Hand-over note: robotic lawn mower

I visited a specialist maker of garden machines that sells, installs and services through its dealers. They need a four-wheel-drive robotic mower guided by satellite (RTK), for owners with steep, lumpy lawns where their present range spins or gets stuck. They plan 3,000 a year.

What it must do:
- Mow banks of 60%, at 25 m/min or more on the level.
- Cut a strip at least 220 mm wide, at heights the owner can set from 35 to 65 mm or further.
- Keep all four wheels driving with any one of them 40 mm out of the plane of the others.
- Turn on the spot without tearing the turf.
- Run 3.25 hours on a charge, at 75 W on average, from the pack the dealers already stock: 25.9 V, 10.35 Ah, 136 x 62 x 72 mm.
- Reverse into their existing dock. It has two upward spring contacts 90 mm apart, 82 mm above the ground, and gives 29.4 V at 8 A.

Limits: 780 mm long, 560 mm wide and 400 mm high, to suit the dock's shelter and garden paths. Mass 26 kg at most, because one person carries it. Its handle must bear the whole weight. People also grab a front corner, so allow 80 N upward there.

It lives outdoors in sun, rain and wet clippings, and owners hose it down: IP45. EN 50636-2-107 applies. The blade must stand still within 2 s of a stop command, a lift or a tip-over. It should slow down before it meets an obstacle and stop when it touches one.

Dealers repair it on a bench with hand tools.

The maker assembles in house. It has machining, sheet-metal, welding and coating shops, and regular suppliers for castings, forgings, plastic and rubber mouldings, extrusions, pressings, sintered parts, electronics and catalogue parts.

---

**What a 60% bank asks of the wheels**

I work with 23 kg. On 60% (31 degrees) the weight pulls back with 23 x 9.81 x 0.514 = 116 N, and rolling in grass adds about 19 N, so 135 N in all. Nose up, the front wheels carry little and I count on only 15 N from them. Each rear wheel then gives 60 N at a radius of 158 mm, or 9.5 N m. At the 26 kg limit it would be 10.9 N m. A 60 W gearmotor rated at 12 N m covers both, the second only just.

The other loads are the carry, about 230 N on the handle or 255 N at 26 kg, and 80 N at a bumper corner.

**Four wheels on a lumpy lawn**

A rigid body on four wheels lifts one of them on the first hump and loses its drive. Separate suspension would need four sprung, driven, sealed units. I split the body instead: a rear barrel and a front body roll against each other on one lengthwise pivot. A front wheel 40 mm out of plane on a 320 mm track needs 7.2 degrees, and stops allow 8. The joint is passive. Two 6807 bearings stand 26 mm apart, and the harness runs through the 27 mm bore of the pivot tube.

**Large wheels behind, small steered ones in front**

Skid steering scrubs turf, so the front wheels steer. Turning about the middle of the rear axle takes atan(350/160) = 65 degrees, and they have 70. Four large wheels would not fit. A steered 316 mm wheel sweeps at least 158 mm to each side of its axis, so two side by side need 632 mm against a limit of 560. The front wheels are therefore 112 mm across and 90 mm wide, each with a 20 W gearmotor inside.

Even if the front pair carried the full 193 N that presses on a 60% slope, twisting one wheel on the spot takes about 0.8 x 97 N x 22.5 mm = 1.7 N m. The steering servo gives 0.8 N m, and 18:47 gears make that 1.9 N m after losses. Ballasted to 26 kg, the same sum gives 0.8 x 109 N x 22.5 mm = 2.0 N m, which the servo covers only with its short peak, 3.5 N m after the gears.

At the rear, mowing across the bank loads the 12 mm shafts most. The upper wheel then carries at most 97 N, at 60 mm from its 6001 bearing, and 58 N sideways at the ground, 158 mm below. Together that is 15 N m, or 88 MPa, and at 26 kg 17 N m, or 100 MPa. The shaft turns under this load, so its fatigue strength at the keyway has to be worked out with the motor's maker before release.

**A blade tucked between the axles**

With wheels, guard and bumper one behind another, the mower would be about 860 mm long. So the blade's guard reaches back between the rear wheels and forward between the front ones, and the blade axis is 198 mm ahead of the rear axle.

One four-pointed steel star of 250 mm turns at 3,000 rpm, directly on a 150 W motor. A belt would save height over the blade but would add a second bearing unit in the wet. At 30 m/min each point advances 2.5 mm per cut.

Only the cutter moves for height, so the body keeps its ground clearance. The motor stands in a cup that slides on two rods, with an M8 screw in line between them so the lift does not cock it. The driver holds the servo to 0.5 N m. With a fifth of the work becoming lift, that gives 2 pi x 0.5 x 0.2 / 0.00125 = 500 N, or 470 N after the gears' losses, against about 17 N of cutter. The thread climbs at 3 degrees, below its friction angle, so it holds without power. A rubber bellows closes the gap to the floor.

**Knowing when to stop**

Ultrasonic sensors slow the mower to 0.1 m/s near an obstacle, where it carries 0.12 J. Two springs inside the bumper take 0.22 J in 5 mm, and Hall switches trip at 2 mm. The front wheels' spindles slide 4 mm in their bearings: lifted, they drop and take a magnet away from a sensor. A tilt sensor and two hand sensors at the handle also stop the blade. At rest, a relay lays a resistor across the blade motor as a brake. The red button opens the coil circuits of all drive relays.

**Sky above, water outside**

The satellite antenna sits in a pod on the front body, at the highest point. The barrel's roof is taken by the stop button and the display. Each body is a tub and a cover on a foam gasket, squeezed from 4 to 2.6 mm by the screw posts. Screws through wet walls have sealing washers, closed inserts or, at the blade motor, an O-ring round them, and shafts have lip seals.

The pack lies in the barrel with the main board on a strap above it. It feeds a 25 A fuse and a key switch, and one harness goes forward to the front board. Each front motor's lead climbs through its hollow spindle. Moving cables have some slack.

**What 3,000 a year allows**

Moulds pay at this number, stamping dies do not.
- Covers, bumper and fenders are moulded in ASA, which stands sunlight. They have walls of 2.2 to 3 mm, and draft.
- Chassis, tub and wheel discs are PP with 30% glass, for stiffness. The motor cup and front rims are nylon with 30% glass. What stands in the sun needs UV-stabilised grades of both, which are not specified yet.
- Tyres and bellows are compression-moulded.
- Forks, stays, strap, bridge and blade are laser-cut, and bent where needed.
- Shafts, hubs and bearing housings are turned from stainless or aluminium bar.
- The small gears are sintered, with their D-shaped bores pressed in.

Motors, bearings, seals, sensors and pack are bought.

**Assembly and the dealer's bench**

The front chassis takes the pivot tube, bumper pins, steering heads and legs, then cutter, bridge, bellows, front board and bumper. The barrel is built with its drives and slid onto the pivot, where a circlip holds it. Battery, strap and board follow, then the covers, the front wheels, the fenders, whose screws lie behind the rear wheels, then these, and the blade last. Covers, boards, pack, drives, steering heads and wheels are screwed or clipped for hand tools. Bearings and seals are pressed in, and trim, the display, some sensors, front tyres, steering pinions and seal collars are bonded. Pressed into the chassis, the steering heads' sleeves would need a press on the dealer's bench. So they slide in on an O-ring, and two screws from below hold each one against the 15 N of a hanging leg.

**Against the brief**

- Size: met, 693 x 496 x 351 mm against 780 x 560 x 400.
- Mass: 23 kg so far; ballast and wheel brakes have yet to fit into the 3 kg left.
- Strip and heights: met, 250 mm against 220, and 30 to 75 mm against 35 to 65.
- Speed: met, 30 m/min against 25, from the front motors' 520 degrees a second at a radius of 56 mm.
- 60% bank: missed as it stands, since a hump could tip the mower over backwards and it creeps with power off; the ballast and brakes against this are still to be worked out, as said below. Torque has yet to be proved on a long climb at 26 kg. If the front wheels pull nothing, each rear one needs 10.7 N m, or 12.1 N m at 26 kg, just over its motor's rated 12 N m but under the 16 N m peak. Grip and balance are to be tested, since the tyres need a friction of at least 0.6 and the front wheels carry almost nothing.
- Wheel 40 mm out of plane: met, 44 mm in front and 57 mm behind.
- Turn on the spot: met on angle, turf wear to be tested.
- 3.25 hours: 75 W uses 244 of the pack's 268 Wh. The 75 W is an estimate to be tested, and the brake coils and added mass may take at most 7 W more, which is 24 Wh over 3.25 hours.
- Dock: met on place, contacts 90 mm apart and 82 mm up, and on voltage, as seven cells in series fill at 29.4 V. The 8 A passes a 10 A fuse. How firmly the dock's springs press at that height is to be tested.
- Handle: lifting pulls about 91 N on each of the three rear cover screws, or 101 N at 26 kg. The moulded shell is to be tested.
- Bumper corner: the nearer pin takes 252 N at 26 mm, or 25 MPa, and its 20 mm collar pries on its M5 screw with about 670 N. The plastic round it is to be tested.
- Blade stop in 2 s, the rest of EN 50636-2-107, and IP45: to be tested.
- Slowing before contact and stopping on touch: provided, to be tested; a hit at full speed stays open, as said below.
- Hand tools: met. Pressed and bonded parts would need a press or adhesive, so dealers get them as ready units that hand tools can fit: steering sleeve, pivot housing and rear drive with their bearings and seals, front wheel with its tyre, steering motor with its plate and pinion, the lift's cup and bridge with nut and bush, pivot tube with its stop pin, steering gear with its magnet, stop switch with its button, battery strap with its standoffs, barrel tub with its inserts, and covers, pod and bumper with what is bonded to them. A pack from the dealer's stock gets a new self-adhesive foam pad. The front wheels must come off to reach two screws of the front cover.

The model lacks the nose ballast, the wheel brakes and the buffer at the bumper's stop.

Trade-offs I accept only with what is named there, done before release:
- The pack lies behind the rear axle, which loads the large rear wheels but leaves the front ones almost unloaded on a steep climb. They may drop there, so above 30% the two downward-looking drop sensors replace the lift sensors. A hump could also tip the mower over backwards, so ballast must go low into the nose, within the 26 kg limit. How much keeps the front wheels down on a 40 mm hump at 60% has to be worked out and tested, and it adds to the carry.
- There is no friction brake. With power off, the shorted motors let the mower creep, at an estimated 5 cm/s on 60%. Each wheel motor must get a spring-applied brake that holds it there; torque and room have to be worked out, and the coils draw on the 24 Wh left in the pack.
- If the ultrasonic sensors miss an obstacle, full speed brings 2.9 J and the bumper hits its stop. The stop needs a buffer for what the springs leave, 3 J at 26 kg; its travel and force are still to be worked out.
- The guard's closest ribs are only about 10 mm from the blade tips. If a sum of play and bending under a blow shows that they can touch, the ribs must become shallower.

design.py (build123d, millimetres) builds the pieces and their assembly, and ends with product, the parts list, where each made piece names the folder of its shop programs. Its other words: bodies: what moves as one, the first standing still; joins: how the copies of a body hold; joints: a tree, each at 0 in the pose drawn; stops: copies that meet at the end of a range; couples: gears, screws, belts and cables; rolls: how it runs on the floor; springs: their two ends; cables: drawn only; order: each copy with the way it comes from, and how far; show: about six seconds of the product at work; along: threaded on before the wire is fixed; slings: cloth or cord fast to two bodies; yearly: how many are made in a year; spec: the ratings, loads, sizes and flows of such a product; drives: what moves each axis; tools: tool points with their payload. Part 1 of 4:

FILE: design.py
"""Four-wheel-drive RTK lawn mower with a jointed body. Forward is -y; the rear axle lies along x at y = 0."""

import math
from functools import cache

from build123d import *


# ---------------------------------------------------------------- sizes
WALL = 3.0
DRAFT = 1.0
CORNER, SMALL_CORNER, RIB_ROOT, FIN_ROOT = WALL / 2, 1.0, 0.8, 0.6  # inside radii: between walls, in tight places, at ribs and bosses, and at the guard's thin ribs
SHUT_OFF = 4  # degrees, where a mould's halves shut on each other through a window
GASKET, GASKET_GAP, GASKET_WIDTH = 4.0, 2.6, 4.0  # self-adhesive closed-cell foam, squeezed by a third: 0.2 N a mm
SEAL_WASHER, BONDED_SEALS = 0.9, {3: 7, 4: 7.5, 5: 10, 6: 11}  # under every screw that passes through a wet wall: height when tight, outside by thread
CORD_SQUEEZE = 0.4  # of a 2 mm O-ring between its groove and its bore
BOSS_D, PILOT_D, CLEAR_D = 8.0, 3.1, 4.4  # for 3.9 mm thread-forming screws
SMALL_BOSS_D, SMALL_PILOT_D = 6.0, 2.3  # for 2.9 mm ones
SPIGOT = 1.5  # a cover's bosses enter their posts so far

# Rear wheels; z runs outward from the middle of the tyre
AXLE_Z, REAR_X = 158, 205
TYRE_R, TYRE_HALF, KNOB_HIGH, KNOBS = 158, 42, 4, 32
KNOB_ROWS = [(0, 158, 0, 9, 9, 0), (17, 155.7, 13, 8, 9, 0.5), (33, 149.5, 36, 9, 11, 0)]  # z, radius, tilt, across, along, phase
RIM_R, RIM_FACE, SIDEWALL_R = 140, 37, 106
TYRE_CIRCLE, TYRE_SCREWS, TYRE_GRIP = 120, 8, 2  # the screws that clamp the sidewall
TYRE_STRETCH = 0.02  # over the wheel's drum
SPRUE_R, SPRUE_RELIEF = 131, (8, 1)  # the wheel's gate, and the groove for its vestige inside the tyre's sidewall: width and depth
DISH_Z, HUB_END, HUB_AF, CAP_R, CAP_TOP = 18.5, 15, 24, 24, 29
HOOK_R, HOOK_T, HOOK_WIDE, CATCH_Z, BARB = 22, 1.2, 6, 6.2, 0.35  # the hooks that all four wheel caps snap onto

# Barrel
BARREL_X, BARREL_FRONT, BARREL_REAR, BARREL_FLOOR, BARREL_RIM = 147, -50, 168, 88, 193
HOOD_FRONT, HOOD_REAR, LEDGE_Z = -40, 156, 214
CHEEK_Y, CHEEK_FACET = -46, (84, 104)  # beside its middle bay the hood stands further forward
APRON_T, APRON_X, APRON_Z = 3, 14, 279
CROWN_Y, CROWN_Z, CROWN_R = 26, 138, 163.5
HANDLE_X, HANDLE_Y, HANDLE_WIDE = 98, 206, 17
HANDLE_RIBS = [s * x for s in (1, -1) for x in (HANDLE_X - WALL / 2, HANDLE_X - HANDLE_WIDE + WALL / 2)]  # inside the cover, in line with the handle's walls
HANDLE_RIB_Y, HANDLE_RIB_TOP, HANDLE_RIB_T = 144, 250, 2.6  # their front edge, their top in the crown, and their thickness there
BARREL_SCREWS = [(s * x, y) for s in (1, -1) for x, y in ((60, BARREL_FRONT + 8), (116, BARREL_REAR - 8))] + [(0, BARREL_REAR - 8)]
BAND_X, BAND_WIDE, BAND_T, BAND_SCREW = 80, 11, 2.2, 19  # the screw in degrees before the top
LID_HALF, LID_FRONT, LID_REAR, LID_LIFT, LID_OPEN = 72, -5, 154, 0.5, 152
TAB_X, TAB_WIDE, HINGE_Y, KNUCKLE_R, HINGE_PIN = 50, 20, -18, 2.9, (2.5, 20)
HINGE_Z = CROWN_Z + math.sqrt((CROWN_R + 3.4) ** 2 - (HINGE_Y - CROWN_Y) ** 2)
STOP_Y, STOP_R, STOP_TOP, STOP_FLOOR, STOP_WELL_R, STOP_TRAVEL, SWITCH_D = 14, 21, 309, 291, 27, 3, 22
RAIN_PINS, DRAIN_WIDE, DRAIN_FALL = [(s * 9, STOP_Y - 19) for s in (1, -1)], 6, 12
DISPLAY, DISPLAY_TILT, DISPLAY_R = (100, 60, 6), 30, 152  # 4.3 inch
MAGNET_X, MAGNET_Y, MAGNET_Z, MAGNET = 62, 100, 281, (6, 2)
MAGNET_WELL_R, MAGNET_WELL_WALL = 5.2, 2  # the lid's bosses dip into these wells
KEY_X, KEY_Z, KEY_LONG, KEY_TURN = -58, 140, 28, 90  # the main switch in the rear wall
GRIP_X, GRIP_Z, GRIP_SENSOR = 40, 202, (60, 10, 2)  # they feel a hand in the handle through the wall
FENDER_Y, FENDER_R, FENDER_CROWN, FENDER_HALF, FENDER_X = 12, 173, 90, 35, 203
FENDER_TIP, FENDER_TAIL, FENDER_PULL = 27, 88, 32  # degrees before and behind the top; the line of draw
FENDER_LAND = 1.5  # the chamfer under its rim, which blunts nose and tail
STAY_WIDE, STAY_T, STAY_BEND, STAY_LAND, STAY_HOLES, STAY_TIP = 26, 4, 6, 4, (-11, 11), 15  # the last two in degrees across the crown

# Rear drive
FLANGE_X, FLANGE_D, FLANGE_T, FLANGE_SPIGOT, SPIGOT_D = BARREL_X + 0.2, 88, 7, 8, 56
FLANGE_SCREWS = [(a * 18, b * 31) for a in (1, -1) for b in (1, -1)]
INSERT_D, INSERT_SHANK, INSERT_CAP = 8, 3.4, 8.5  # closed inserts in the tub's wall take the flange's screws from outside
STAY_RISE, STAY_PITCH = 33, 16
STAY_TAPS = [(-STAY_RISE, s * (FENDER_Y + k * STAY_PITCH / 2)) for s in (1, -1) for k in (1, -1)]
REAR_MOTOR, REAR_MOTOR_CIRCLE, REAR_SHAFT = (52, 110), 21, (12, 4)  # shaft and its key
SADDLE_X, GUSSET_Y, RIB_TOP = 46, 42, BARREL_RIM - 7
COLLAR_D, COLLAR_Z, COLLAR_T = 18, 2, 6  # the axle seal runs on this collar, which is bonded to the shaft so that no water follows the keyway in
HUB_START = FLANGE_X + COLLAR_Z + COLLAR_T
HUB_LONG = REAR_X + HUB_END - HUB_START

# Battery and main board
BATTERY, BATTERY_Y, PAD_T, PAD_GAP = (136, 62, 72), 80, 4, 3
STRAP_T, STRAP_BEND, STRAP_FOOT_Z, STRAP_FOOT_X, STRAP_WIDE = 2, 2, 105, 100, 56
STRAP_TOP = BARREL_FLOOR + WALL + PAD_GAP + BATTERY[2]
STRAP_SCREWS = [(a * 92, BATTERY_Y + b * 18) for a in (1, -1) for b in (1, -1)]  # beside the board, which lifts out on the strap
MAIN_BOARD, MAIN_Y, MAIN_HOLES, STANDOFF, BOARD_T = (170, 96), 84, [(a * 58, b * 42) for a in (1, 0, -1) for b in (1, -1)], 8, 1.6
MAIN_Z = STRAP_TOP + STANDOFF
MAIN_PLUGS = {"battery": (-44, -38), "key": (-11, -38), "harness": (42, -39), "charger": (-76.5, -25), "left motor": (73.5, 15), "right motor": (-73.5, 15),
              "stop": (-38, 41), "rain": (-20, 41), "display": (21, 41), "grip": (38, 41)}
PLUG_PEG = (1.8, 5.33, -5.62)  # the hole for the peg of the pack's socket, Molex Mega-Fit 76829-0104: diameter, and place from the middle of its pins
VENT_Y = 10
CONTACTS, CONTACT_Z = [(s * 45, 138) for s in (1, -1)], BARREL_FLOOR - SEAL_WASHER

# Body joint
PIVOT_Z, PIVOT_FLANGE, ROLL = 152, 7, 8
HOUSING_Y, HOUSING_D = BARREL_FRONT - 0.2, 54
HOUSING_SCREWS = [(a * 30, b * 18) for a in (1, -1) for b in (1, -1)]
TUBE_Y, TUBE_BORE = -65.5, 27
TUBE_SCREWS = [(a * 25, b * 12) for a in (1, -1) for b in (1, -1)]
STOP_PIN, STOP_HOLE_D = (6, 12), 15
STOP_PIN_R = (STOP_HOLE_D - STOP_PIN[0]) / (4 * math.sin(math.radians(ROLL / 2)))

# Front body; outlines are the right half, (x, y, corner radius) from the front to the rear
SPINE_X, TAIL_Y, NOSE_Y = 80, -66, -413
T_HALF = [(55, NOSE_Y, 12), (75, -398, 12), (211, -369, 28), (211, -299, 32), (SPINE_X, -292, 66), (SPINE_X, TAIL_Y, 9)]
T_RIM, T_FLOOR, T_TOP, T_BROW, T_NOSE_Z = 186, 147, 240, -315, 231
SUMP_Z, SUMP_FRONT = 125, -304
POST_TOP, POST_R = 216, 4.4
T_RIBS = [(s * x, y, turn or 90 + 90 * s, z) for s in (1, -1) for x, y, turn, z in ((SPINE_X, -180, 0, SUMP_Z), (211, -340, 0, T_FLOOR), (15, NOSE_Y, 90, T_FLOOR), (48, TAIL_Y, -90, SUMP_Z))]
T_POSTS = [(s * x, y, z) for s in (1, -1) for x, y, z in ((66, -86, SUMP_Z), (66, -258, SUMP_Z), (62, -384, T_FLOOR), (193, -317, T_FLOOR))]
BLADE_Y, DOME_R, DOME_FOOT = -198, 147, 168
DECK_HALF = [(150, -310, 4), (221, -299, 20), (229, -232, 300), (222, -166, 5), (153, -160, 10), (136, -107, 110), (92, -66.8, 20)]
RING_R, RING_Z, TOOTH_Z, FINGER_Z, FINGER_PITCH = 148, 72, 58, 22, 55
GUARD_WALL, FINGER_RIB, PROW = 4.2, 6, (5, 2)  # the ribs inside the fingers, and the one on the guard's front
GUARD_Y, GUARD_STEP = -52.5, (98, 110)  # under the body joint the guard steps back, and clears the blade by 16 mm
SHROUD = [(114, -390, 24), T_HALF[2], T_HALF[3], (114, -294, 24)]
SHROUD_INSET, SHROUD_Z = 4, 133
COMB_GAPS = [(-270, -243, 111), (-234, -216, 108), (-207, -181, 105)]  # from, to, height of the arch
COMB_Z, COMB_NOSE_Z, COMB_X = (80, 66), 108, 196  # finger tips at the front and the rear
VENT_D, VENT_PITCH, SLOT_WIDE, SLOT_STEP = 4.4, 8, 4.2, 3.4
PANEL_X, PANEL_REAR, PANEL_NOSE, PANEL_TOP, PANEL_BROW, PANEL_NOSE_Z = 58, -78, -385, 263, -225, 249
PANEL_SCREWS = [(s * 42, y) for s in (1, -1) for y in (-104, -290)]
BADGE_HALF, BADGE_T = [(41, -346, 7), (33, -296, 26)], 4.4
BADGE_POINT, BADGE_RIM = -281, (2.6, 1.6)  # the rim's width and height

# Receiver pod; y runs from its middle
POD_Y, POD_Z, POD_SHOULDER, POD_TOP = -172, 291, 325, 349.5
POD_HALF = [(57, -88, 16), (64, -48, 90), (64, 48, 90), (57, 88, 16)]
CROWN_HALF = [(49, -77, 26), (55, 0, 300), (49, 77, 26)]
CROWN_INSET, FLUTE_PITCH, POD_FLOOR = 14, 8, POD_Z + 1
NECK_HALF, NECK_RIBS = [(54, -68, 40), (54, 68, 40)], 6
POD_LEGS = [(a * 41.5, b * 44) for a in (1, -1) for b in (1, -1)]
POD_SCREWS = [(a * 45, b * 73) for a in (1, -1) for b in (1, -1)]
POD_WALL, POD_CORD = 2.6, 3  # the sealing cord between base and cover
POD_PLAY, POD_GATE_ROOM = 0.2, 0.7  # round the base's edge, and more behind it for the vestige of its gate
RECEIVER, RECEIVER_Y, ANTENNA, ANTENNA_Y = (60, 46), 42, (64, 20), -26
MOBILE_ANTENNA, MOBILE_Z = (70, 14, 1), 312  # it brings the RTK corrections
SIDE_PLATE, FRONT_PLATE, PLATE_Z = (84, 21, 3), (24, 23, 2), 305

# Bumper
BUMPER_HALF = [(208, -455, 16), (208, -375, 4.5), (77, -403, 12), (57, -418, 12)]
BUMPER_APEX = (0, -512, 730)
BUMPER_RIM, BUMPER_CHIN, BUMPER_CHEEK, CHIN_X, CHEEK_X, BUMPER_TOP = 208, 128, 150, 116, 142, (232, 225)
BUMPER_DRAFT, BUMP = 2, 5
EYE_Z, EYE_D, EYE_X, EYE_MID_X, EYE_MID_Y, BEZEL = 192, 21, 179, 20, -476, (102, 25.5)
DROP_X, DROP_Y, DROP, DROP_HOOD = 91, -440, (36, 30), (2.6, 15)  # the hood's wall, and its depth at the rear
CORNER_DRAIN, CHIN_DRAIN = (195, -436, 16, 9), (58, -432, 6)  # place and size
GRILLE_Y, GRILLE_PITCH = -469, 15
BUMPER_POSTS = [(s * x, y, z) for s in (1, -1) for x, y, z in ((66, -464, BUMPER_CHIN), (178, -412, BUMPER_CHEEK))]
BUMPER_POST_TOP = 207
GUIDE_X, GUIDE_Z, GUIDE_Y, GUIDE_D = 34, 168, NOSE_Y - 0.6, 10
CARRIER_Z, CARRIER_REAR, CARRIER_FRONT, CARRIER_T, CARRIER_HALF = 146, -424, -470, 3, 48
CARRIER_SCREWS = [(s * 38, y) for s in (1, -1) for y in (-434, -456)]
GUIDE_COLLAR, GUIDE_JOURNAL = (20, 3), (14, 36)  # diameter and end; the collar stands on the ribs behind the nose, the spring on the journal's end
GUIDE_PLAY, GUIDE_SLOT = 0.3, 13  # holes behind, slots in front: a corner that is hit swings in
GROMMET_D = 12  # split grommets, whose holes pass the plugs
BUMP_X, BUMP_Z, BUMP_SWITCH = 105, 179, (12, 8, 6)  # a switch on each side, clear of the lift sensors' magnets
SPRING = dict(wire=1.2, outer=13.5, active_coils=4, free_length=24, fitted_length=round(GUIDE_Y - GUIDE_JOURNAL[1] - CARRIER_FRONT - CARRIER_T, 1))

# Front wheel units; x runs outward from the steering axis
STEER_X, STEER_Y, STEER = 160, -350, 70  # a turn on the spot takes 65 degrees
FRONT_R, FRONT_HALF, FRONT_RIM_R, FRONT_BLOCKS = 56, 45, 43, 14
BLOCK_ROWS = [(0, 56, 0, 15, 17, 0), (17, 55.7, 3, 16, 17, 0.5), (35, 53.9, 14, 15, 17, 0)]
FRONT_CAP_R, FRONT_CAP_TOP, FRONT_RING_R, FRONT_WEB, FRONT_AF = 39, 59, 35, 41, 17
FORK_X, FORK_T, FORK_BEND, FORK_Z, FORK_WIDE, FORK_DISC = -48, 4, 4, 120, 48, 82
LEG_X, LEG_BOTTOM, LEG_TOP, LEG_SCREW_Z, LEG_SEAT = -66, 29, 124, 92, 4
LEG_VENT_D, LEG_VENTS = 3, [(1, 95, 0), (1, 82, 0), (-1, 101, 6.6)]  # side, height, countersink
DUCT_WIDE, DUCT_TOP, DUCT_DEEP, DUCT_LONG = 13, 131, 6, 30  # the motor's lead runs over the fork, in a duct of the leg cover
FRONT_MOTOR, FRONT_MOTOR_CIRCLE, FRONT_SHAFT = (44, 68), 17, (8, 2)
SPINDLE_Z, SPINDLE_CIRCLE, SPINDLE_FLAT, SPINDLE_FLANGE = FORK_Z + FORK_T, 16, 6.5, 7
SPINDLE_BORE, LEAD_WAY, SPINDLE_SINK = 9.5, 5, (7.5, 4.2)  # the bore passes the motor's plug; the groove for its lead; the counterbores
HEAD_BOTTOM, HEAD_TOP, LOWER_RACE, RACE_WIDE = 132, 160, 133, 7
WHEEL_DROP = 4  # off the ground a spindle slides down in its bearings, and takes its magnet away from the lift sensor
RING_MAGNET, LIFT_SENSOR, SENSOR_X, SENSOR_GAP = (25, 40, 3), (20, 8, 5), 32, 1
SLEEVE_D, SLEEVE_FLANGE, SLEEVE_LAND = (33, 32), 5, 10  # the lower and the upper seat of a bearing sleeve
SLEEVE_EAR, SLEEVE_SCREW = 4.5, (21.2, 6.4, 2.6)  # the radius of its flange's two ears; their screws' distance from the axis, and the counterbores
MODULE, PINION_TEETH, STEER_TEETH, LIFT_TEETH, GEAR_WIDE, BACKLASH = 1, 18, 47, 30, 8, 0.2
SERVO, SERVO_CIRCLE, SERVO_FLAT = (36, 52), 14, 2.5
SMALL_CLIP = (4, 9, 0.7)  # DIN 6799: groove, outside, thickness
SERVO_X = STEER_X - MODULE * (PINION_TEETH + STEER_TEETH) / 2
SERVO_PLATE_Z, SERVO_PLATE_T = 176.5, 2
SERVO_BOSSES = [(0, 26), (0, -26), (-26, 0)]
FRONT_BOARD, FRONT_BOARD_Y, FRONT_BOARD_Z = (168, 64), -340, 162
FRONT_HOLES = [(a * 79, b * 27) for a in (1, -1) for b in (1, -1)] + [(0, 27), (0, -27)]
FRONT_PLUGS = {"harness": (-62, 24), "blade": (64, 24), "receiver": (46, -28), "left wheel": (73.5, 0), "right wheel": (-73.5, 0), "left steering": (60, -28), "right steering": (-60, -28),
               "lift": (-38, -28), "bumper": (-13, -28), "bump": (-23.5, -28), "lifted": (34.5, -28)}

# Cutter and lift
CUT_LOW, CUT_HIGH, CUT = 30, 75, 55
BLADE_R, BLADE_T, BLADE_ROOT, BLADE_TIP, BLADE_BEVEL, BLADE_CIRCLE = 125, 2, 26, 13, 25, 18
BLADE_HUB, CUP_RISE, MOTOR_PAD = 12, 17, (48, 1.5)  # an O-ring lies round the pad
CUP_R, CUP_HIGH, EAR_HIGH, CUP_HOLE_R = 32.5, 116, 24, 36
CUP_Z = CUT + CUP_RISE
BLADE_MOTOR, BLADE_MOTOR_CIRCLE, BLADE_SHAFT = (57, 76), 20, (10, 3)
ROD_D, SCREW_Y, EAR_SLOT = 8, -54, (9.4, 8.2)
RODS = [(s * x, y) for x, y in ((22, SCREW_Y), (32, -90)) for s in (1, -1)]  # from the blade's axis; the first two guide the cup, in line with the screw, so that it cannot cock
LIFT_MOTOR_Y = SCREW_Y - MODULE * LIFT_TEETH
SOCKET_TOP, BRIDGE_Z, BRIDGE_T = CUT_LOW + CUP_RISE + CUP_HIGH - EAR_HIGH, CUT_HIGH + CUP_RISE + CUP_HIGH, 3
SCREW_Z, SCREW_PITCH, NUT_D, THRUST_T = SUMP_Z + WALL, 1.25, 13, 1
BELLOWS_STRETCH, TIE = 0.025, (4.8, 1.3)  # the lower cuff on the cup; the cable ties round both cuffs
BELLOWS_FOLDS, BELLOWS_WALL, COLLAR_HIGH = 4, 2.6, 8


# ---------------------------------------------------------------- shapes that many pieces use
def tan(angle):
    return math.tan(math.radians(angle))


def polar(radius, angle):
    return radius * math.cos(math.radians(angle)), radius * math.sin(math.radians(angle))


def both(half, *middle):
    """A whole outline from its right half, and the corner that lies on the middle line before it."""
    return [*middle, *half, *[(-x, y, r) for x, y, r in reversed(half)]]


def oblong(x0, x1, y0, y1, radius):
    return [(x0, y0, radius), (x1, y0, radius), (x1, y1, radius), (x0, y1, radius)]


def outline_edges(corners, inset=0.0, z=0.0):
    """A counter-clockwise polygon (x, y, corner radius), moved in by inset."""
    bends = []
    for before, here, after in zip(corners[-1:] + corners[:-1], corners, corners[1:] + corners[:1]):
        u, v = Vector(here[0] - before[0], here[1] - before[1]).normalized(), Vector(after[0] - here[0], after[1] - here[1]).normalized()
        turn = math.atan2(u.cross(v).Z, u.dot(v))
        point = Vector(here[0], here[1], z) + Vector(-u.Y - v.Y, u.X + v.X) * (inset / (1 + u.dot(v)))
        radius = max(here[2] - inset * math.copysign(1, turn), 0.3) if len(here) > 2 and here[2] else 0
        reach = radius * abs(math.tan(turn / 2))
        bends.append((point - u * reach, point + (v - u).normalized() * radius * (1 / math.cos(turn / 2) - 1), point + v * reach) if radius else (point,))
    edges = []
    for bend, following in zip(bends, bends[1:] + bends[:1]):
        edges += [Edge.make_three_point_arc(*bend)] if len(bend) > 1 else []
        edges.append(Edge.make_line(bend[-1], following[0]))
    return edges


def outline(corners, inset=0.0):
    return Wire(outline_edges(corners, inset))


def flank(low, high):
    """The flat or conical face between two edges."""
    if low.geom_type == GeomType.LINE:
        return Face(Wire.make_polygon([low @ 0, low @ 1, high @ 1, high @ 0]))
    if math.dist(tuple(low.arc_center)[:2], tuple(high.arc_center)[:2]) > 1e-6:
        return Face.make_surface_from_curves(low, high)
    return Face.revolve(Edge.make_line(low @ 0, high @ 0), math.degrees(low.length / low.radius), Axis(low.arc_center, (0, 0, (low % 0).cross(low % 0.5).Z)))


def tiers(corners, *levels):
    """A solid through an outline at several levels (z, inset)."""
    rims = [outline_edges(corners, inset, z) for z, inset in sorted(levels)]
    sides = [flank(a, b) for low, high in zip(rims, rims[1:]) for a, b in zip(low, high)]
    return Solid(Shell([Face(Wire(rims[0])), *sides, Face(Wire(rims[-1]))])).fix()


def drafted(corners, z0, z1, inset=0.0, angle=DRAFT):
    """An outline at z0, narrowing toward z1."""
    return tiers(corners, (z0, inset), (z1, inset + abs(z1 - z0) * tan(angle)))


def cone(radius, z0, z1, at=(0, 0), angle=DRAFT):
    """A round of that radius at z0, narrowing toward z1 (widening, if the angle is negative)."""
    return Pos(at[0], at[1]) * spun([(0, z0), (radius, z0), (radius - abs(z1 - z0) * tan(angle), z1), (0, z1)])


def spun(profile, inset=0.0):
    """A profile (radius, z, corner radius) turned about z."""
    return Solid.revolve(Plane.XZ * Face(outline(profile, inset)), 360, Axis.Z)


def rod(diameter, start, way, length):
    return Solid.make_cylinder(diameter / 2, length, Plane(start, z_dir=way))


def prism(corners, plane, reach, inset=0.0):
    """An outline on a plane, drawn out to both sides of it."""
    return Solid.extrude(plane.offset(-reach) * Face(outline(corners, inset)), plane.z_dir * 2 * reach)


def sloping(top, brow, nose, nose_z, drop=0.0):
    """All under a roof that is level behind the brow and curves down to the nose."""
    radius = ((brow - nose) ** 2 + (top - nose_z) ** 2) / (2 * (top - nose_z))
    run = radius * tan(10)
    return prism([(brow - run - 200, 0), (0, 0), (0, top - drop), (brow - run, top - drop, radius), (brow - run - 200, top - drop - 200 * tan(20))], Plane.YZ, 300)


def softened(solid, radius, above=None, below=None):
    """Rounds the edges of a body's roof (what looks up above a height) or floor."""
    way, level = (1, above) if below is None else (-1, below)
    roof = [f for f in solid.faces() if way * f.normal_at().Z > 0.3 and way * (f.center().Z - level) > 0]
    edges = [e for f in roof for e in f.edges()]
    return solid.fillet(radius, [e for e in edges if edges.count(e) == 1])


def on(body):
    """A test for points on a body's skin."""
    return lambda point: body.shell().distance_to(point) < 0.05


def inside_corners(part, where=lambda point: True):
    """The sharp edges in a piece's hollows; where: a test for the middle of each."""
    sides, corners = {}, []
    for face in part.faces():
        for edge in face.edges():
            sides.setdefault(edge, []).append(face)
    for edge, faces in sides.items():
        middle = edge @ 0.5
        if len(faces) == 2 and where(middle) and faces[0].normal_at(middle).cross(faces[1].normal_at(middle)).dot(edge % 0.5) < -0.3:
            corners.append(edge)
    return corners


def boss(at, tip, root, outside=BOSS_D):
    return cone(outside / 2, tip, root, at, -0.5)


def pilot(at, tip, end, bore=PILOT_D):
    return cone(bore / 2 + 0.05, tip, end, at, 0.55)


def rib(start, end, foot, top, root=3.0):
    """An upright rib between two places."""
    along = Plane((*start, 0), x_dir=Vector(end) - Vector(start), z_dir=(0, 0, 1))
    return along * drafted(oblong(0, math.dist(start, end), -root / 2, root / 2, 0), foot, top, 0, 0.55)


def post(at, foot, top):
    """The outside of a post for a cover's screw, up to the rim of the socket for the cover's boss."""
    return cone(POST_R + 2.4, top + SPIGOT, foot + 1, at, -0.6)


def post_hollow(at, foot, top):
    return [cone(POST_R, top - WALL, foot - 1, at, -0.6), cone(CLEAR_D / 2, top - WALL, top, at, 0), cone(BOSS_D / 2 + 0.15, top, top + SPIGOT, at, -10)]


def stepped(z, steps, edge=0.5, inside=False):
    """The line (radius, z) of a shaft or bore from z through steps (diameter, end), its outer corners chamfered."""
    line, way = [], 1 if inside else -1
    for k, (d, end) in enumerate(steps):
        rises = [min(edge, way * (steps[j][0] - d) / 4) if 0 <= j < len(steps) else edge for j in (k - 1, k + 1)]
        line += [(d / 2 + way * rises[0], z), (d / 2, z + rises[0])] if rises[0] > 0 else [(d / 2, z)]
        line += [(d / 2, end - rises[1]), (d / 2 + way * rises[1], end)] if rises[1] > 0 else [(d / 2, end)]
        z = end
    return line


def section(outside, inside=None):
    """The half section of a turned piece, in the plane through its axis."""
    return Plane.XZ * Face(Wire.make_polygon(outside + (inside[::-1] if inside else [(0, outside[-1][1]), (0, outside[0][1])])))


def ring(bore, outside, z0, z1, edge=0.3):
    return Solid.revolve(section(stepped(z0, [(outside, z1)], edge), stepped(z0, [(bore, z1)], edge, True)), 360, Axis.Z)


def hexagon(across):
    return [polar(across / math.sqrt(3), 60 * k) for k in range(6)]


# ---------------------------------------------------------------- the skin: outer bodies, and with a wall the rooms in them
BARREL_PLAN = oblong(-BARREL_X, BARREL_X, BARREL_FRONT, BARREL_REAR, 12)
BARREL_SEAM, T_SEAM = BARREL_RIM + GASKET_GAP, T_RIM + GASKET_GAP
T_PLAN, DECK_PLAN, POD_PLAN, BUMPER_PLAN = both(T_HALF), both(DECK_HALF), both(POD_HALF), both(BUMPER_HALF, BUMPER_APEX)
SUMP_PLAN = oblong(-SPINE_X, SPINE_X, SUMP_FRONT, TAIL_Y, T_HALF[-1][2])
DISPLAY_SEAT = Pos(0, CROWN_Y, CROWN_Z) * Rot(-DISPLAY_TILT, 0, 0) * Pos(0, 0, DISPLAY_R)


def crown(lift):
    """The barrel's round top, lifted off the cover by so much."""
    return rod(2 * (CROWN_R + lift), (-200, CROWN_Y, CROWN_Z), (1, 0, 0), 400)


def scallop(at, wall):
    """A recess in the tub's wall, up to a cover screw."""
    x, y = at
    y0, y1 = (y - 30, y + 5) if y < 0 else (y - 5, y + 30)
    return drafted(oblong(x - 5, x + 5, y0, y1, 4.8), BARREL_RIM - WALL - SPIGOT + (WALL + SPIGOT + 2) * wall / WALL, BARREL_FLOOR - 5, -wall, -DRAFT)


@cache
def tub_body(wall=0.0):
    body = softened(drafted(BARREL_PLAN, BARREL_RIM, BARREL_FLOOR + wall, wall), 9 - wall, below=BARREL_RIM)
    return body.cut(*[scallop(at, wall) for at in BARREL_SCREWS])


@cache
def hood_body(wall=0.0):
    plan = both([(CHEEK_FACET[0], HOOD_FRONT, 10), (CHEEK_FACET[1], CHEEK_Y, 10), (BARREL_X - 0.6, CHEEK_Y, 9), (BARREL_X - 0.6, HOOD_REAR, 9)])
    hood = drafted(plan, BARREL_SEAM, 310, wall) & crown(-wall)
    ledge = softened(drafted(BARREL_PLAN, BARREL_SEAM, LEDGE_Z - wall, wall), 6 - wall, above=BARREL_SEAM)
    well = cone(STOP_WELL_R - 1 + wall, STOP_FLOOR - wall, 320, (0, STOP_Y), -5)
    x, y = DISPLAY[0] / 2 + 3, DISPLAY_SEAT.position.Y
    over = Pos(-100, -100, -wall) * Solid.make_box(200, 200, 60)
    pocket = drafted(oblong(-x, x, y - 28, y + 32, 4), 240, 310, -wall, -2) & DISPLAY_SEAT * over
    # The button's well drains forward under the hinge bar, the display's pocket rearward under the lid
    half, lip = DRAIN_WIDE / 2, STOP_Y - STOP_WELL_R + 2.5
    drains = [drafted(oblong(-half, half, HOOD_FRONT - 5, lip + 3, 0), 275, 310, -wall, -2) & Pos(0, lip, STOP_FLOOR) * Rot(DRAIN_FALL, 0, 0) * over,
              drafted(oblong(-half, half, y, HOOD_REAR + 5, 0), 225, 310, -wall, -2) & DISPLAY_SEAT * over]
    return softened(hood.solid(), 4.5 - wall, above=LEDGE_Z).fuse(ledge).cut(well, pocket, *drains)


@cache
def handle_body(wall=0.0):
    plan = lambda less: oblong(-HANDLE_X + less, HANDLE_X - less, BARREL_REAR - 70, HANDLE_Y - less, 36 - less)
    loop = drafted(plan(0), BARREL_SEAM, LEDGE_Z - 1 - wall, wall, 3).cut(drafted(plan(HANDLE_WIDE), BARREL_SEAM, LEDGE_Z, -wall, -3))
    return softened(loop.solid(), 5 - wall, above=BARREL_SEAM) & Pos(-200, BARREL_REAR - 5 + 2 * wall, 0) * Solid.make_box(400, 100, 300)


@cache
def fender_body(lift=0.0):
    """The solid wheel-shape under a fender's outer face, its axis along x."""
    radius = FENDER_CROWN + lift
    edge = (FENDER_R - FENDER_CROWN + math.sqrt(radius**2 - 50**2), 50)
    arc = Edge.make_three_point_arc((-50, 0, edge[0]), (0, 0, FENDER_R + lift), (50, 0, edge[0]))
    rest = Wire.make_polygon([(50, 0, edge[0]), (50, 0, 0), (-50, 0, 0), (-50, 0, edge[0])], close=False)
    return Rot(180, 0, 0) * Solid.revolve(Face(Wire([arc, *rest.edges()])), 360, Axis.X)


@cache
def t_cover_body(wall=0.0):
    body = drafted(T_PLAN, T_SEAM, T_TOP + 5, wall + 0.6, 2) & sloping(T_TOP, T_BROW, NOSE_Y, T_NOSE_Z, wall)
    return softened(body.solid(), 4 - wall, above=T_SEAM)


@cache
def t_tub_body(wall=0.0):
    """Spine and crossbar of the chassis, with the sump for the cutter."""
    return drafted(T_PLAN, T_RIM, T_FLOOR + wall, wall).fuse(drafted(SUMP_PLAN, T_RIM, SUMP_Z + wall, wall)).clean()


@cache
def deck_body(wall=0.0):
    """The dome over the blade and its two wings."""
    profile = [(0, 100), (270, 100), (270, DOME_FOOT - 12 - wall), (DOME_R + 1 - wall, DOME_FOOT - wall, 6 + wall), (DOME_R - 5 - wall, T_RIM - 0.4 - wall, 7 - wall), (0, T_RIM - 0.4 - wall)]
    return (Pos(0, BLADE_Y) * Rot(0, 0, -90) * spun(profile) & drafted(DECK_PLAN, T_FLOOR, T_RIM + 2, wall * 1.2)).solid()


@cache
def panel_body(wall=0.0):
    plan = both([(PANEL_X - 5, PANEL_NOSE, 44), (PANEL_X, PANEL_REAR, 26)])
    body = drafted(plan, T_NOSE_Z - 2, PANEL_TOP + 5, wall, 3) & sloping(PANEL_TOP, PANEL_BROW, PANEL_NOSE, PANEL_NOSE_Z, wall)
    return softened(body.solid(), 5.5 - wall, above=T_TOP)


@cache
def pod_body(wall=0.0):
    skirt = softened(drafted(POD_PLAN, POD_Z, POD_SHOULDER - wall, wall, 2), 4 - wall, above=POD_Z)
    top = tiers(both(CROWN_HALF), (POD_SHOULDER - wall, wall * 0.6), (POD_TOP - wall, CROWN_INSET + wall * 0.6))
    return skirt.fuse(top if wall else softened(top, 1.6, above=POD_TOP - 1))


@cache
def bumper_body(wall=0.0):
    chin, cheek = BUMPER_CHIN, BUMPER_CHEEK
    belly = prism([(-CHIN_X, chin, 12), (CHIN_X, chin, 12), (CHEEK_X, cheek, 12), (250, cheek), (250, 250), (-250, 250), (-250, cheek), (-CHEEK_X, cheek, 12)], Plane.XZ, 600, wall)
    return (drafted(BUMPER_PLAN, BUMPER_RIM, chin - 5, wall, BUMPER_DRAFT) & belly).solid()


@cache
def bumper_lid_body(wall=0.0):
    (rear, front), y0, y1 = BUMPER_TOP, BUMPER_HALF[1][1], BUMPER_APEX[1] + 27
    slope = (rear - front) / (y0 - y1)
    roof = prism([(-520, 0), (-350, 0), (-350, rear + slope * (-350 - y0)), (-520, rear + slope * (-520 - y0))], Plane.YZ, 300, wall)
    return softened((drafted(BUMPER_PLAN, BUMPER_RIM, rear + 5, wall, 2) & roof).solid(), 3.4 - wall, above=BUMPER_RIM)


# ---------------------------------------------------------------- rear wheels
def tread(rows, count, high, recess):
    """Rows of tapered knobs round z, mirrored about the tyre's middle."""
    knobs = []
    for z, radius, tilt, across, along, phase in rows:
        knob = drafted(oblong(-across / 2, across / 2, -along / 2, along / 2, 0), 0, -high - 2.5, 0, -20)
        if recess and tilt < 20:
            knob = knob.cut(drafted(oblong(-2.2, 2.2, -2.2, 2.2, 0), 0.1, -recess, 0, 35))
        for side in (1, -1) if z else (1,):
            knobs += [Rot(0, 0, 360 * (k + phase) / count) * Pos(radius - 0.05, 0, side * z) * Rot(0, 90 - side * tilt, 0) * knob for k in range(count)]
    return knobs


TYRE_SECTION = [(0, -TYRE_HALF), (145.5, -TYRE_HALF, 3), (TYRE_R - KNOB_HIGH + 4, 0, 92), (145.5, TYRE_HALF, 3), (RIM_R + 2, TYRE_HALF), (RIM_R + 1, TYRE_HALF + 0.8),
                (RIM_R, TYRE_HALF), (SIDEWALL_R + 2.5, TYRE_HALF, 3), (SIDEWALL_R, RIM_FACE), (0, RIM_FACE)]
TYRE_PLACES = [polar(TYRE_CIRCLE, 360 * (k + 0.5) / TYRE_SCREWS) for k in range(TYRE_SCREWS)]


def make_rear_tyre():
    bore, (wide, deep) = RIM_R * (1 - TYRE_STRETCH), SPRUE_RELIEF
    relief = [(SPRUE_R + s * (wide / 2 + deep - z), RIM_FACE + z) for s, z in ((1, 0), (1, deep), (-1, deep), (-1, 0))]
    with BuildPart() as tyre:
        add(spun(TYRE_SECTION))
        add(tread(KNOB_ROWS, KNOBS, KNOB_HIGH, 0.7))
        add(spun([(0, -TYRE_HALF), (bore + 1, -TYRE_HALF), (bore, RIM_FACE), *relief, (0, RIM_FACE)]), mode=Mode.SUBTRACT)
        with Locations(*[(*at, TYRE_HALF) for at in TYRE_PLACES]):
            CounterBoreHole(2, 4.2, TYRE_HALF - RIM_FACE - TYRE_GRIP, TYRE_HALF - RIM_FACE)
    return tyre.part


def disc_line(drop):
    """The dished face of a rear wheel, from the rim to the axis, moved inward by drop."""
    return [(RIM_R + 0.95 - drop, 4 - TYRE_HALF), (RIM_R - drop, RIM_FACE - drop, drop / 2), (SIDEWALL_R + drop * 0.6, RIM_FACE - drop, drop / 2), (96 + drop * 0.6, 13.5 - drop, 9 + drop), (CAP_R + 3, DISH_Z - drop), (0, DISH_Z - drop)]


def disc_body(drop):
    return spun([(0, 4 - TYRE_HALF), *disc_line(drop)])


DISC_HOOKS, RIM_HOOKS = [22.5 + 90 * k for k in range(4)], [120 * k for k in range(3)]  # degrees, between the ribs


def cap_hooks(z, angles):
    """The hooks for a cap that stands on z, and the windows under their barbs; the hooks lean outward with their windows' faces."""
    neck, tip, catch = HOOK_R - 0.1, HOOK_R + BARB, z + CATCH_Z
    barb, lean = [(neck, catch), (tip, catch + tip - neck)], lambda level: (catch - level) * tan(SHUT_OFF)
    hook = spun([(neck - HOOK_T - lean(z - 1), z - 1), (neck - lean(z - 1), z - 1), *barb, (neck - 0.4, catch + 1.8), (neck - HOOK_T - lean(catch + 1.8), catch + 1.8)])
    window = spun([(neck - lean(z - 5), z - 5), (tip + 0.8 + lean(z - 5), z - 5), (tip + 0.8, barb[1][1]), *barb[::-1]])
    sector = lambda more, angle: drafted(oblong(10, 30, -HOOK_WIDE / 2 - more, HOOK_WIDE / 2 + more, 0), z - 6, z + 10, 0, angle)
    return [Rot(0, 0, a) * (hook & sector(0, DRAFT)) for a in angles], [Rot(0, 0, a) * (window & sector(0.2 + lean(z - 6), SHUT_OFF)) for a in angles]


def cap_bore(z, top):
    """The inside of a cap's skirt from the top down, with the bead behind which the hooks catch."""
    free, catch = HOOK_R + 0.4, z + CATCH_Z
    return [(free - 0.1, top), (free, catch + 0.9), (free, catch + 0.4), (HOOK_R, catch), (HOOK_R + 0.02, catch - 0.6), (free, catch - 1.6), (free + 0.08, z)]


def make_wheel_disc():
    wall = DISH_Z - HUB_END
    with BuildPart() as disc:
        add(disc_body(0))
        add(disc_body(wall), mode=Mode.SUBTRACT)
        # Ribs and the socket for the hub
        add([Rot(0, 0, 360 * k / TYRE_SCREWS) * drafted(oblong(14, RIM_R, -1.25, 1.25, 0), RIM_FACE, -2, 0, 0.6) & disc_body(wall / 2) for k in range(TYRE_SCREWS)])
        add(drafted(hexagon(HUB_AF + 2 * wall), HUB_END + 1, -6))
        fillet(inside_corners(disc.part), SMALL_CORNER)
        add(drafted(hexagon(HUB_AF + 0.1), HUB_END, -6, 0, -0.5), mode=Mode.SUBTRACT)
        hooks, windows = cap_hooks(DISH_Z, DISC_HOOKS)
        add(hooks)
        add(windows, mode=Mode.SUBTRACT)
        add([boss(at, RIM_FACE - 15, RIM_FACE - 1) for at in TYRE_PLACES])
        add([pilot(at, RIM_FACE, RIM_FACE - 13) for at in TYRE_PLACES], mode=Mode.SUBTRACT)
        Hole(3.3)
    return disc.part


def make_hub_cap():
    wall = 2.2
    corner, *skirt = cap_bore(DISH_Z, CAP_TOP - wall)
    with BuildPart() as cap:
        add(spun([(CAP_R + 0.3, DISH_Z), (CAP_R + 0.1, CAP_TOP, 2.5), (0, CAP_TOP), (0, CAP_TOP - wall), (*corner, wall / 2), *skirt]))
    return cap.part


FLANGE_OUT = stepped(-FLANGE_SPIGOT, [(SPIGOT_D - 0.4, 0), (FLANGE_D, FLANGE_T)])
FLANGE_IN = stepped(-FLANGE_SPIGOT, [(32, 2 - FLANGE_SPIGOT), (27.98, 2), (24, FLANGE_T)], 0.3, True)  # gearbox pilot, bearing 6001, shaft seal
FLANGE_GROOVE = (SPIGOT_D - 3.2, -3.3, -0.6)  # for a 2 mm O-ring


def groove(diameter, z0, z1):
    return ring(diameter, diameter + 5, z0, z1, 0)


def square(radius, turn=45):
    return [polar(radius, turn + 90 * k) for k in range(4)]


def make_motor_flange():
    with BuildPart() as flange:
        revolve(section(FLANGE_OUT, FLANGE_IN), Axis.Z)
        add(groove(*FLANGE_GROOVE), mode=Mode.SUBTRACT)
        for places, diameter in ((square(REAR_MOTOR_CIRCLE), 4.5), (FLANGE_SCREWS, 5.5), (STAY_TAPS, 4)):
            with Locations(*places):
                Hole(diameter / 2)
    return flange.part


def keyway(shaft, z0, z1, play=0.0):
    """A parallel key to DIN 6885, or with play the slot for it."""
    diameter, key = shaft
    return Pos(0, -key / 2 - play / 4, z0) * Solid.make_box(diameter / 2 + 0.4 * key + play, key + play / 2, z1 - z0)


SEAL_COLLAR_OUT, SEAL_COLLAR_IN = stepped(0, [(COLLAR_D, COLLAR_T)], 0.6), stepped(0, [(REAR_SHAFT[0] + 0.03, COLLAR_T)], 0.3, True)
HUB_OUT = stepped(0, [(HUB_AF - 1, HUB_LONG - 24), (HUB_AF * 1.2, HUB_LONG)], 1)[:-2] + [(HUB_AF * 0.6, HUB_LONG - 3), (HUB_AF / 2 - 0.6, HUB_LONG)]
HUB_IN = stepped(0, [(REAR_SHAFT[0], HUB_LONG)], 0.3, True)
FRONT_HUB_LONG = FRONT_WEB - FORK_X - FRONT_MOTOR[1] - 2
FRONT_HUB_OUT = [(FRONT_AF / 2 - 0.6, 0), (FRONT_AF * 0.6, 2.3), (FRONT_AF * 0.6, FRONT_HUB_LONG - 2.3), (FRONT_AF / 2 - 0.6, FRONT_HUB_LONG)]
FRONT_HUB_IN = stepped(0, [(FRONT_SHAFT[0], FRONT_HUB_LONG)], 0.3, True)


def hexagon_hub(across, outside, inside, shaft):
    with BuildPart() as hub:
        with BuildSketch():
            RegularPolygon(across / 2, 6, major_radius=False)
        extrude(amount=outside[-1][1])
        revolve(section(outside, inside), Axis.Z, mode=Mode.INTERSECT)
        add(keyway(shaft, 0, outside[-1][1], 0.1), mode=Mode.SUBTRACT)
    return hub.part


def make_seal_collar():
    with BuildPart() as collar:
        revolve(section(SEAL_COLLAR_OUT, SEAL_COLLAR_IN), Axis.Z)
    return collar.part


def make_rear_hub():
    return hexagon_hub(HUB_AF, HUB_OUT, HUB_IN, REAR_SHAFT)


def make_front_hub():
    return hexagon_hub(FRONT_AF, FRONT_HUB_OUT, FRONT_HUB_IN, FRONT_SHAFT)


# ---------------------------------------------------------------- barrel
def wheel_frame(side, x=0.0):
    """z outward along the rear axle, x down."""
    return Pos(side * x, 0, AXLE_Z) * Rot(0, 0, 90 - 90 * side) * Rot(0, 90, 0)


def pivot_frame(y):
    """z rearward along the body joint, y down."""
    return Pos(0, y, PIVOT_Z) * Rot(-90, 0, 0)


def mount_holes(frame, bore, screws, depth, screw_d=5.5):
    """The bore of a flange's spigot, with a lead-in for its O-ring, and the holes round it."""
    seat = spun([(0, -depth), (bore / 2, -depth), (bore / 2, -0.9), (bore / 2 + 0.5, 0), (bore / 2 + 0.5, 1), (0, 1)])
    return [frame * seat] + [frame * rod(screw_d, (*at, 1), (0, 0, -1), depth + 1) for at in screws]


TUB_MOUNTS = [(wheel_frame(s, FLANGE_X), SPIGOT_D, FLANGE_SCREWS, INSERT_D, (33, 37)) for s in (1, -1)] + [(pivot_frame(HOUSING_Y) * Rot(0, 180, 0), HOUSING_D, HOUSING_SCREWS, 5.5, (38, 33))]
KEY_FRAME = Pos(KEY_X, BARREL_REAR - (BARREL_RIM - KEY_Z) * tan(DRAFT), KEY_Z) * Rot(-90 - DRAFT, 0, 0)


def key_hole(outside=2):
    return rod(SWITCH_D + 0.3, KEY_FRAME.position - (0, WALL + 1, 0), (0, 1, 0), WALL + 1 + outside)


def mount_pad(frame, half, depth=2.4):
    """A flat seat on a drafted wall."""
    return frame * drafted(oblong(-half[0], half[0], -half[1], half[1], min(half) / 2), 0, -depth, 0, -15)


def tub_ribs():
    """A saddle under each motor's inner end, which also braces the body joint's seat, and a gusset behind each motor's flange."""
    foot, radius, bay = BARREL_FLOOR + WALL - 1, (REAR_MOTOR[0] - 3) / 2 + 0.2, BATTERY_Y - BATTERY[1] / 2 - 1
    free = prism([(-radius, AXLE_Z), (0, AXLE_Z - 16), (radius, AXLE_Z - 16), (bay + 1, foot + 8), (bay + 1, BARREL_RIM), (-radius - 1, BARREL_RIM)], Plane.YZ, 100)
    saddles = [rib((s * SADDLE_X, BARREL_FRONT), (s * SADDLE_X, bay), foot, RIB_TOP, 3.6).cut(free, rod(2 * radius, (-100, 0, AXLE_Z), (1, 0, 0), 200)) for s in (1, -1)]
    slope = prism([(-101, foot + 6), (101, foot + 6), (BARREL_X - 14, BARREL_RIM), (14 - BARREL_X, BARREL_RIM)], Plane.XZ, 100)
    gussets = [rib((s * 102, GUSSET_Y), (s * BARREL_X, GUSSET_Y), foot, RIB_TOP, 3.6).cut(slope) for s in (1, -1)]
    return [piece & tub_body(WALL / 2) for piece in saddles + gussets]

def make_barrel_tub():
    floor = BARREL_FLOOR + WALL
    with BuildPart() as tub:
        add(tub_body())
        add([mount_pad(frame, half) for frame, *_, half in TUB_MOUNTS])
        add(tub_body(WALL), mode=Mode.SUBTRACT)
        fillet(inside_corners(tub.part, on(tub_body(WALL))), CORNER)
        add([hole for frame, bore, screws, d, _ in TUB_MOUNTS for hole in mount_holes(frame, bore, screws, 5.5, d)] + [key_hole()], mode=Mode.SUBTRACT)
        add([hole for at in BARREL_SCREWS for hole in post_hollow(at, 0, BARREL_RIM - SPIGOT)[1:]], mode=Mode.SUBTRACT)
        # Ribs, battery bay, charging contacts and vent
        add(tub_ribs())
        add([boss(at, STRAP_FOOT_Z, floor - 1) for at in STRAP_SCREWS])
        add([pilot(at, STRAP_FOOT_Z, floor) for at in STRAP_SCREWS], mode=Mode.SUBTRACT)
        add([drafted(oblong(-60, 60, y - 1.1, y + 1.1, 1), floor - 1, floor + 12) for y in (BATTERY_Y + s * (BATTERY[1] / 2 + 1.2) for s in (1, -1))])
        add([drafted(oblong(x - 1.1, x + 1.1, BARREL_FRONT + 12, BARREL_REAR - 12, 1), floor - 1, floor + 8) for x in (102, -102)])
        fillet(inside_corners(tub.part, on(tub_body(WALL))), SMALL_CORNER)
        add([rod(d, (*at, BARREL_FLOOR), (0, 0, 1), WALL) for d, at in [(6.4, at) for at in CONTACTS] + [(12.3, (0, VENT_Y))]], mode=Mode.SUBTRACT)
    return tub.part


def magnet_places(z):
    return [(s * MAGNET_X, MAGNET_Y, z) for s in (1, -1)]


def band_seat(x, lift):
    """A frame at a trim band's screw, off the barrel's top by so much."""
    return Pos(x, CROWN_Y, CROWN_Z) * Rot(BAND_SCREW, 0, 0) * Pos(0, 0, CROWN_R + lift)


BAND_PILOT, BAND_HOLE, BAND_SINK = 9, 3.2, 5.6


def make_barrel_cover(drilled=True):
    with BuildPart() as cover:
        add([hood_body(), handle_body()])
        fillet(inside_corners(cover.part, lambda point: point.Y > BARREL_REAR - 5 and point.Z < LEDGE_Z), SMALL_CORNER)  # the handle's roots
        add([hood_body(WALL), handle_body(WALL)], mode=Mode.SUBTRACT)
        in_drain = lambda point: DRAIN_WIDE / 2 - 1 < abs(point.X) < DRAIN_WIDE / 2 + WALL + 1
        fillet(inside_corners(cover.part, lambda point: point.Y < HOOD_REAR and not in_drain(point) and (point.Z < LEDGE_Z + 1 or HOOD_FRONT + 10 < point.Y < HOOD_REAR - 10)), CORNER)
        # The handle's channel is rounded at its ends, and ribs carry its walls on under the ledge and up the hood
        fillet(inside_corners(cover.part, lambda point: BARREL_REAR < point.Y < BARREL_REAR + WALL and on(handle_body(WALL))(point)), CORNER)
        add([rib((x, HANDLE_RIB_Y), (x, BARREL_REAR), HANDLE_RIB_TOP, BARREL_SEAM, HANDLE_RIB_T) & hood_body(WALL / 2) for x in HANDLE_RIBS])
        at_rib = lambda point: HANDLE_RIB_Y - 1 < point.Y < BARREL_REAR - WALL + 1 and any(abs(point.X - x) < HANDLE_RIB_T for x in HANDLE_RIBS)
        fillet(inside_corners(cover.part, at_rib), RIB_ROOT)
        add([boss(at, BARREL_RIM - SPIGOT, LEDGE_Z - 1) & hood_body(WALL / 2).fuse(cone(6, 180, BARREL_SEAM + 1, at)) for at in BARREL_SCREWS])
        add([pilot(at, BARREL_RIM - SPIGOT, LEDGE_Z - 4) for at in BARREL_SCREWS], mode=Mode.SUBTRACT)
        # Holes for the stop switch, the rain electrodes and the display's lead, seats for the lid's magnets
        add([cone(d / 2, STOP_FLOOR - WALL, STOP_FLOOR, at, 0) for d, at in [(SWITCH_D + 0.3, (0, STOP_Y))] + [(3.2, at) for at in RAIN_PINS]], mode=Mode.SUBTRACT)
        add(cone(7, 250, 280, (0, DISPLAY_SEAT.position.Y), 0), mode=Mode.SUBTRACT)
        add([cone(MAGNET_WELL_R + MAGNET_WELL_WALL, MAGNET_Z + 4, MAGNET_Z - MAGNET[1] - 1.5, at, 2) & crown(-0.5) for at in magnet_places(0)])
        add([cone(MAGNET_WELL_R, MAGNET_Z, 300, at, -2) for at in magnet_places(0)] + [cone(MAGNET[0] / 2 + 0.03, MAGNET_Z - MAGNET[1], MAGNET_Z, at, 0) for at in magnet_places(0)], mode=Mode.SUBTRACT)
        # Blind bosses for the screws of the trim bands
        for x in (BAND_X, -BAND_X):
            middle = band_seat(x, -2 * WALL).position
            add(boss((x, middle.Y), middle.Z - 5.5, 300, 7) & crown(-WALL / 2))
            if drilled:
                add(band_seat(x, 1) * rod(SMALL_PILOT_D, (0, 0, 0), (0, 0, -1), BAND_PILOT + 1), mode=Mode.SUBTRACT)
    return cover.part


def gasket(plan):
    with BuildPart() as seal:
        with BuildSketch():
            add(Face(outline(plan)))
            add(Face(outline(plan, GASKET_WIDTH)), mode=Mode.SUBTRACT)
        extrude(amount=GASKET)
    return seal.part


def make_rear_gasket():
    return gasket(BARREL_PLAN)


def make_front_gasket():
    return gasket(T_PLAN)


def on_crown(plan, lift, thick):
    """A plate of that plan, curved to the barrel's top."""
    return (drafted(plan, 225, 315, 0, 0.6) & crown(lift + thick)).cut(crown(lift))


def make_trim_band(drilled=True):
    with BuildPart() as band:
        add(on_crown(oblong(-BAND_WIDE / 2 - 0.6, BAND_WIDE / 2 + 0.6, HOOD_FRONT + 2, HOOD_REAR - 3, 3), 0, BAND_T))
        if drilled:
            with Locations(band_seat(0, BAND_T)):
                CounterSinkHole(BAND_HOLE / 2, BAND_SINK / 2, BAND_T + 1, 90)
    return band.part


def knuckle(x0, x1):
    return rod(2 * KNUCKLE_R, (x0, HINGE_Y, HINGE_Z), (1, 0, 0), x1 - x0)


TAB_IN, TAB_OUT, PIN_X = TAB_X - TAB_WIDE / 2, TAB_X + TAB_WIDE / 2, LID_HALF - 1
LID_PLAN = both([(STOP_WELL_R + 1, STOP_Y + STOP_WELL_R + 1, 26), (STOP_WELL_R + 1, LID_FRONT, 3), (TAB_IN, LID_FRONT, 2), (TAB_IN, HINGE_Y - 1.6, 0), (TAB_OUT, HINGE_Y - 1.6, 0),
                 (TAB_OUT, LID_FRONT, 2), (LID_HALF, LID_FRONT, 3), (LID_HALF, LID_REAR - 6, 12), (30, LID_REAR - 6, 6), (24, LID_REAR + 3, 4)])
BAR_PLAN = both([(LID_HALF, HOOD_FRONT - APRON_T, 3), (LID_HALF, LID_FRONT - 0.2, 3), (TAB_OUT - 0.2, LID_FRONT - 0.2, 2), (TAB_OUT - 0.2, HINGE_Y - 3.6, 0), (TAB_IN + 0.2, HINGE_Y - 3.6, 0),
                 (TAB_IN + 0.2, LID_FRONT - 0.2, 2), (STOP_WELL_R - 3, LID_FRONT - 0.2, 2), (12, STOP_Y - STOP_WELL_R - 1, 20)])


def pin_holes(diameter):
    return [rod(diameter, (s * (PIN_X + 2), HINGE_Y, HINGE_Z), (-s, 0, 0), HINGE_PIN[1] + 3) for s in (1, -1)]


def make_display_lid(drilled=True):
    with BuildPart() as lid:
        add(on_crown(LID_PLAN, LID_LIFT, WALL))
        add([knuckle(x - TAB_WIDE / 2 + 0.6, x + TAB_WIDE / 2 - 0.6) for x in (TAB_X, -TAB_X)])
        add([cone(MAGNET[0] / 2 + 1.5, MAGNET_Z, 300, at, -1) & crown(LID_LIFT + 1) for at in magnet_places(0)])
        add([cone(MAGNET[0] / 2 + 0.03, MAGNET_Z, MAGNET_Z + MAGNET[1] + 0.2, at, 0) for at in magnet_places(0)], mode=Mode.SUBTRACT)
        if drilled:
            add(pin_holes(HINGE_PIN[0] + 0.2), mode=Mode.SUBTRACT)
    return lid.part


def make_hinge_bar(drilled=True):
    with BuildPart() as bar:
        add(on_crown(BAR_PLAN, 0, WALL + LID_LIFT))
        add([knuckle(TAB_OUT + 0.3, PIN_X), knuckle(-PIN_X, -TAB_OUT - 0.3)])
        # The apron over the hood's edge, open in the middle for the drain
        add([drafted(oblong(*sorted((s * APRON_X, s * (LID_HALF - 2))), HOOD_FRONT + 1 - APRON_T, HOOD_FRONT + 1, 1), APRON_Z + 12, APRON_Z) & crown(1) for s in (1, -1)])
        if drilled:
            add(pin_holes(HINGE_PIN[0] + 0.1), mode=Mode.SUBTRACT)
    return bar.part


def make_stop_button():
    with BuildPart() as button:
        add(spun([(STOP_R - 2, -9), (STOP_R, -9), (STOP_R - 0.3, -0.8, 3), (0, 0), (0, -2.4), (STOP_R - 2.3, -3, 1)]))
        add(cone(6.6, -1.5, -8).cut(cone(5.08, -8, -3, angle=0.55)))  # socket for the switch's plunger
    return button.part


def fender_hole(angle, z):
    """A frame on the fender's crown, across it by angle and off its outer face by z."""
    return Pos(0, 0, FENDER_R - FENDER_CROWN) * Rot(0, angle, 0) * Pos(0, 0, FENDER_CROWN + z)


def make_fender(drilled=True):
    front, rear = (FENDER_R * math.sin(math.radians(a)) for a in (-FENDER_TIP - FENDER_PULL, FENDER_TAIL - FENDER_PULL))
    plan = both([(FENDER_HALF - 19, front, 14), (FENDER_HALF, front + 13, 34), (FENDER_HALF, rear - 9, 22), (FENDER_HALF - 16, rear, 14)])
    with BuildPart() as fender:
        add(fender_body())
        add(fender_body(-WALL), mode=Mode.SUBTRACT)
        add(Rot(-FENDER_PULL, 0, 0) * drafted(plan, 60, 180, -0.6, 0.7), mode=Mode.INTERSECT)
        underside = min(fender.faces().sort_by(SortBy.AREA)[-2:], key=lambda face: face.distance_to((0, 0, 0)))
        chamfer(underside.edges(), FENDER_LAND)
        if drilled:
            add([fender_hole(a, -5) * rod(3.4, (0, 0, 0), (0, 0, 1), 7) for a in STAY_HOLES], mode=Mode.SUBTRACT)
    return fender.part


STAY_X = FLANGE_X + FLANGE_T - FENDER_X  # the leg's inner face, from the fender's middle
STAY_REACH = math.hypot(FENDER_CROWN - STAY_BEND, STAY_LAND)  # from the crown's centre to the knee's
STAY_SWING = math.asin((-STAY_X - STAY_T - STAY_BEND) / STAY_REACH)
STAY_LEAN = math.degrees(STAY_SWING - math.asin(STAY_LAND / STAY_REACH))  # where the strap leaves the crown
STAY_KNEE = FENDER_R - FENDER_CROWN + STAY_REACH * math.cos(STAY_SWING)
STAY_FOOT = STAY_RISE - 7


def bent(line, thick, y0, y1):
    """Sheet along a line (x, z, bend radius on that face), its thickness to the left of the line."""
    left = []
    for k, (x, z, *radius) in enumerate(line):
        ways = [Vector(b[0] - a[0], b[1] - a[1]).normalized() for a, b in zip(line[max(k - 1, 0):k + 1], line[max(k - 1, 0) + 1:k + 2])]
        u, v = ways[0], ways[-1]
        shift = Vector(-u.Y - v.Y, u.X + v.X) * (thick / (1 + u.dot(v)))
        left.append((x + shift.X, z + shift.Y, radius[0] - math.copysign(thick, u.cross(v).Z) if radius else 0))
    return Pos(0, (y0 + y1) / 2) * prism(line + left[::-1], Plane.XZ, (y1 - y0) / 2)
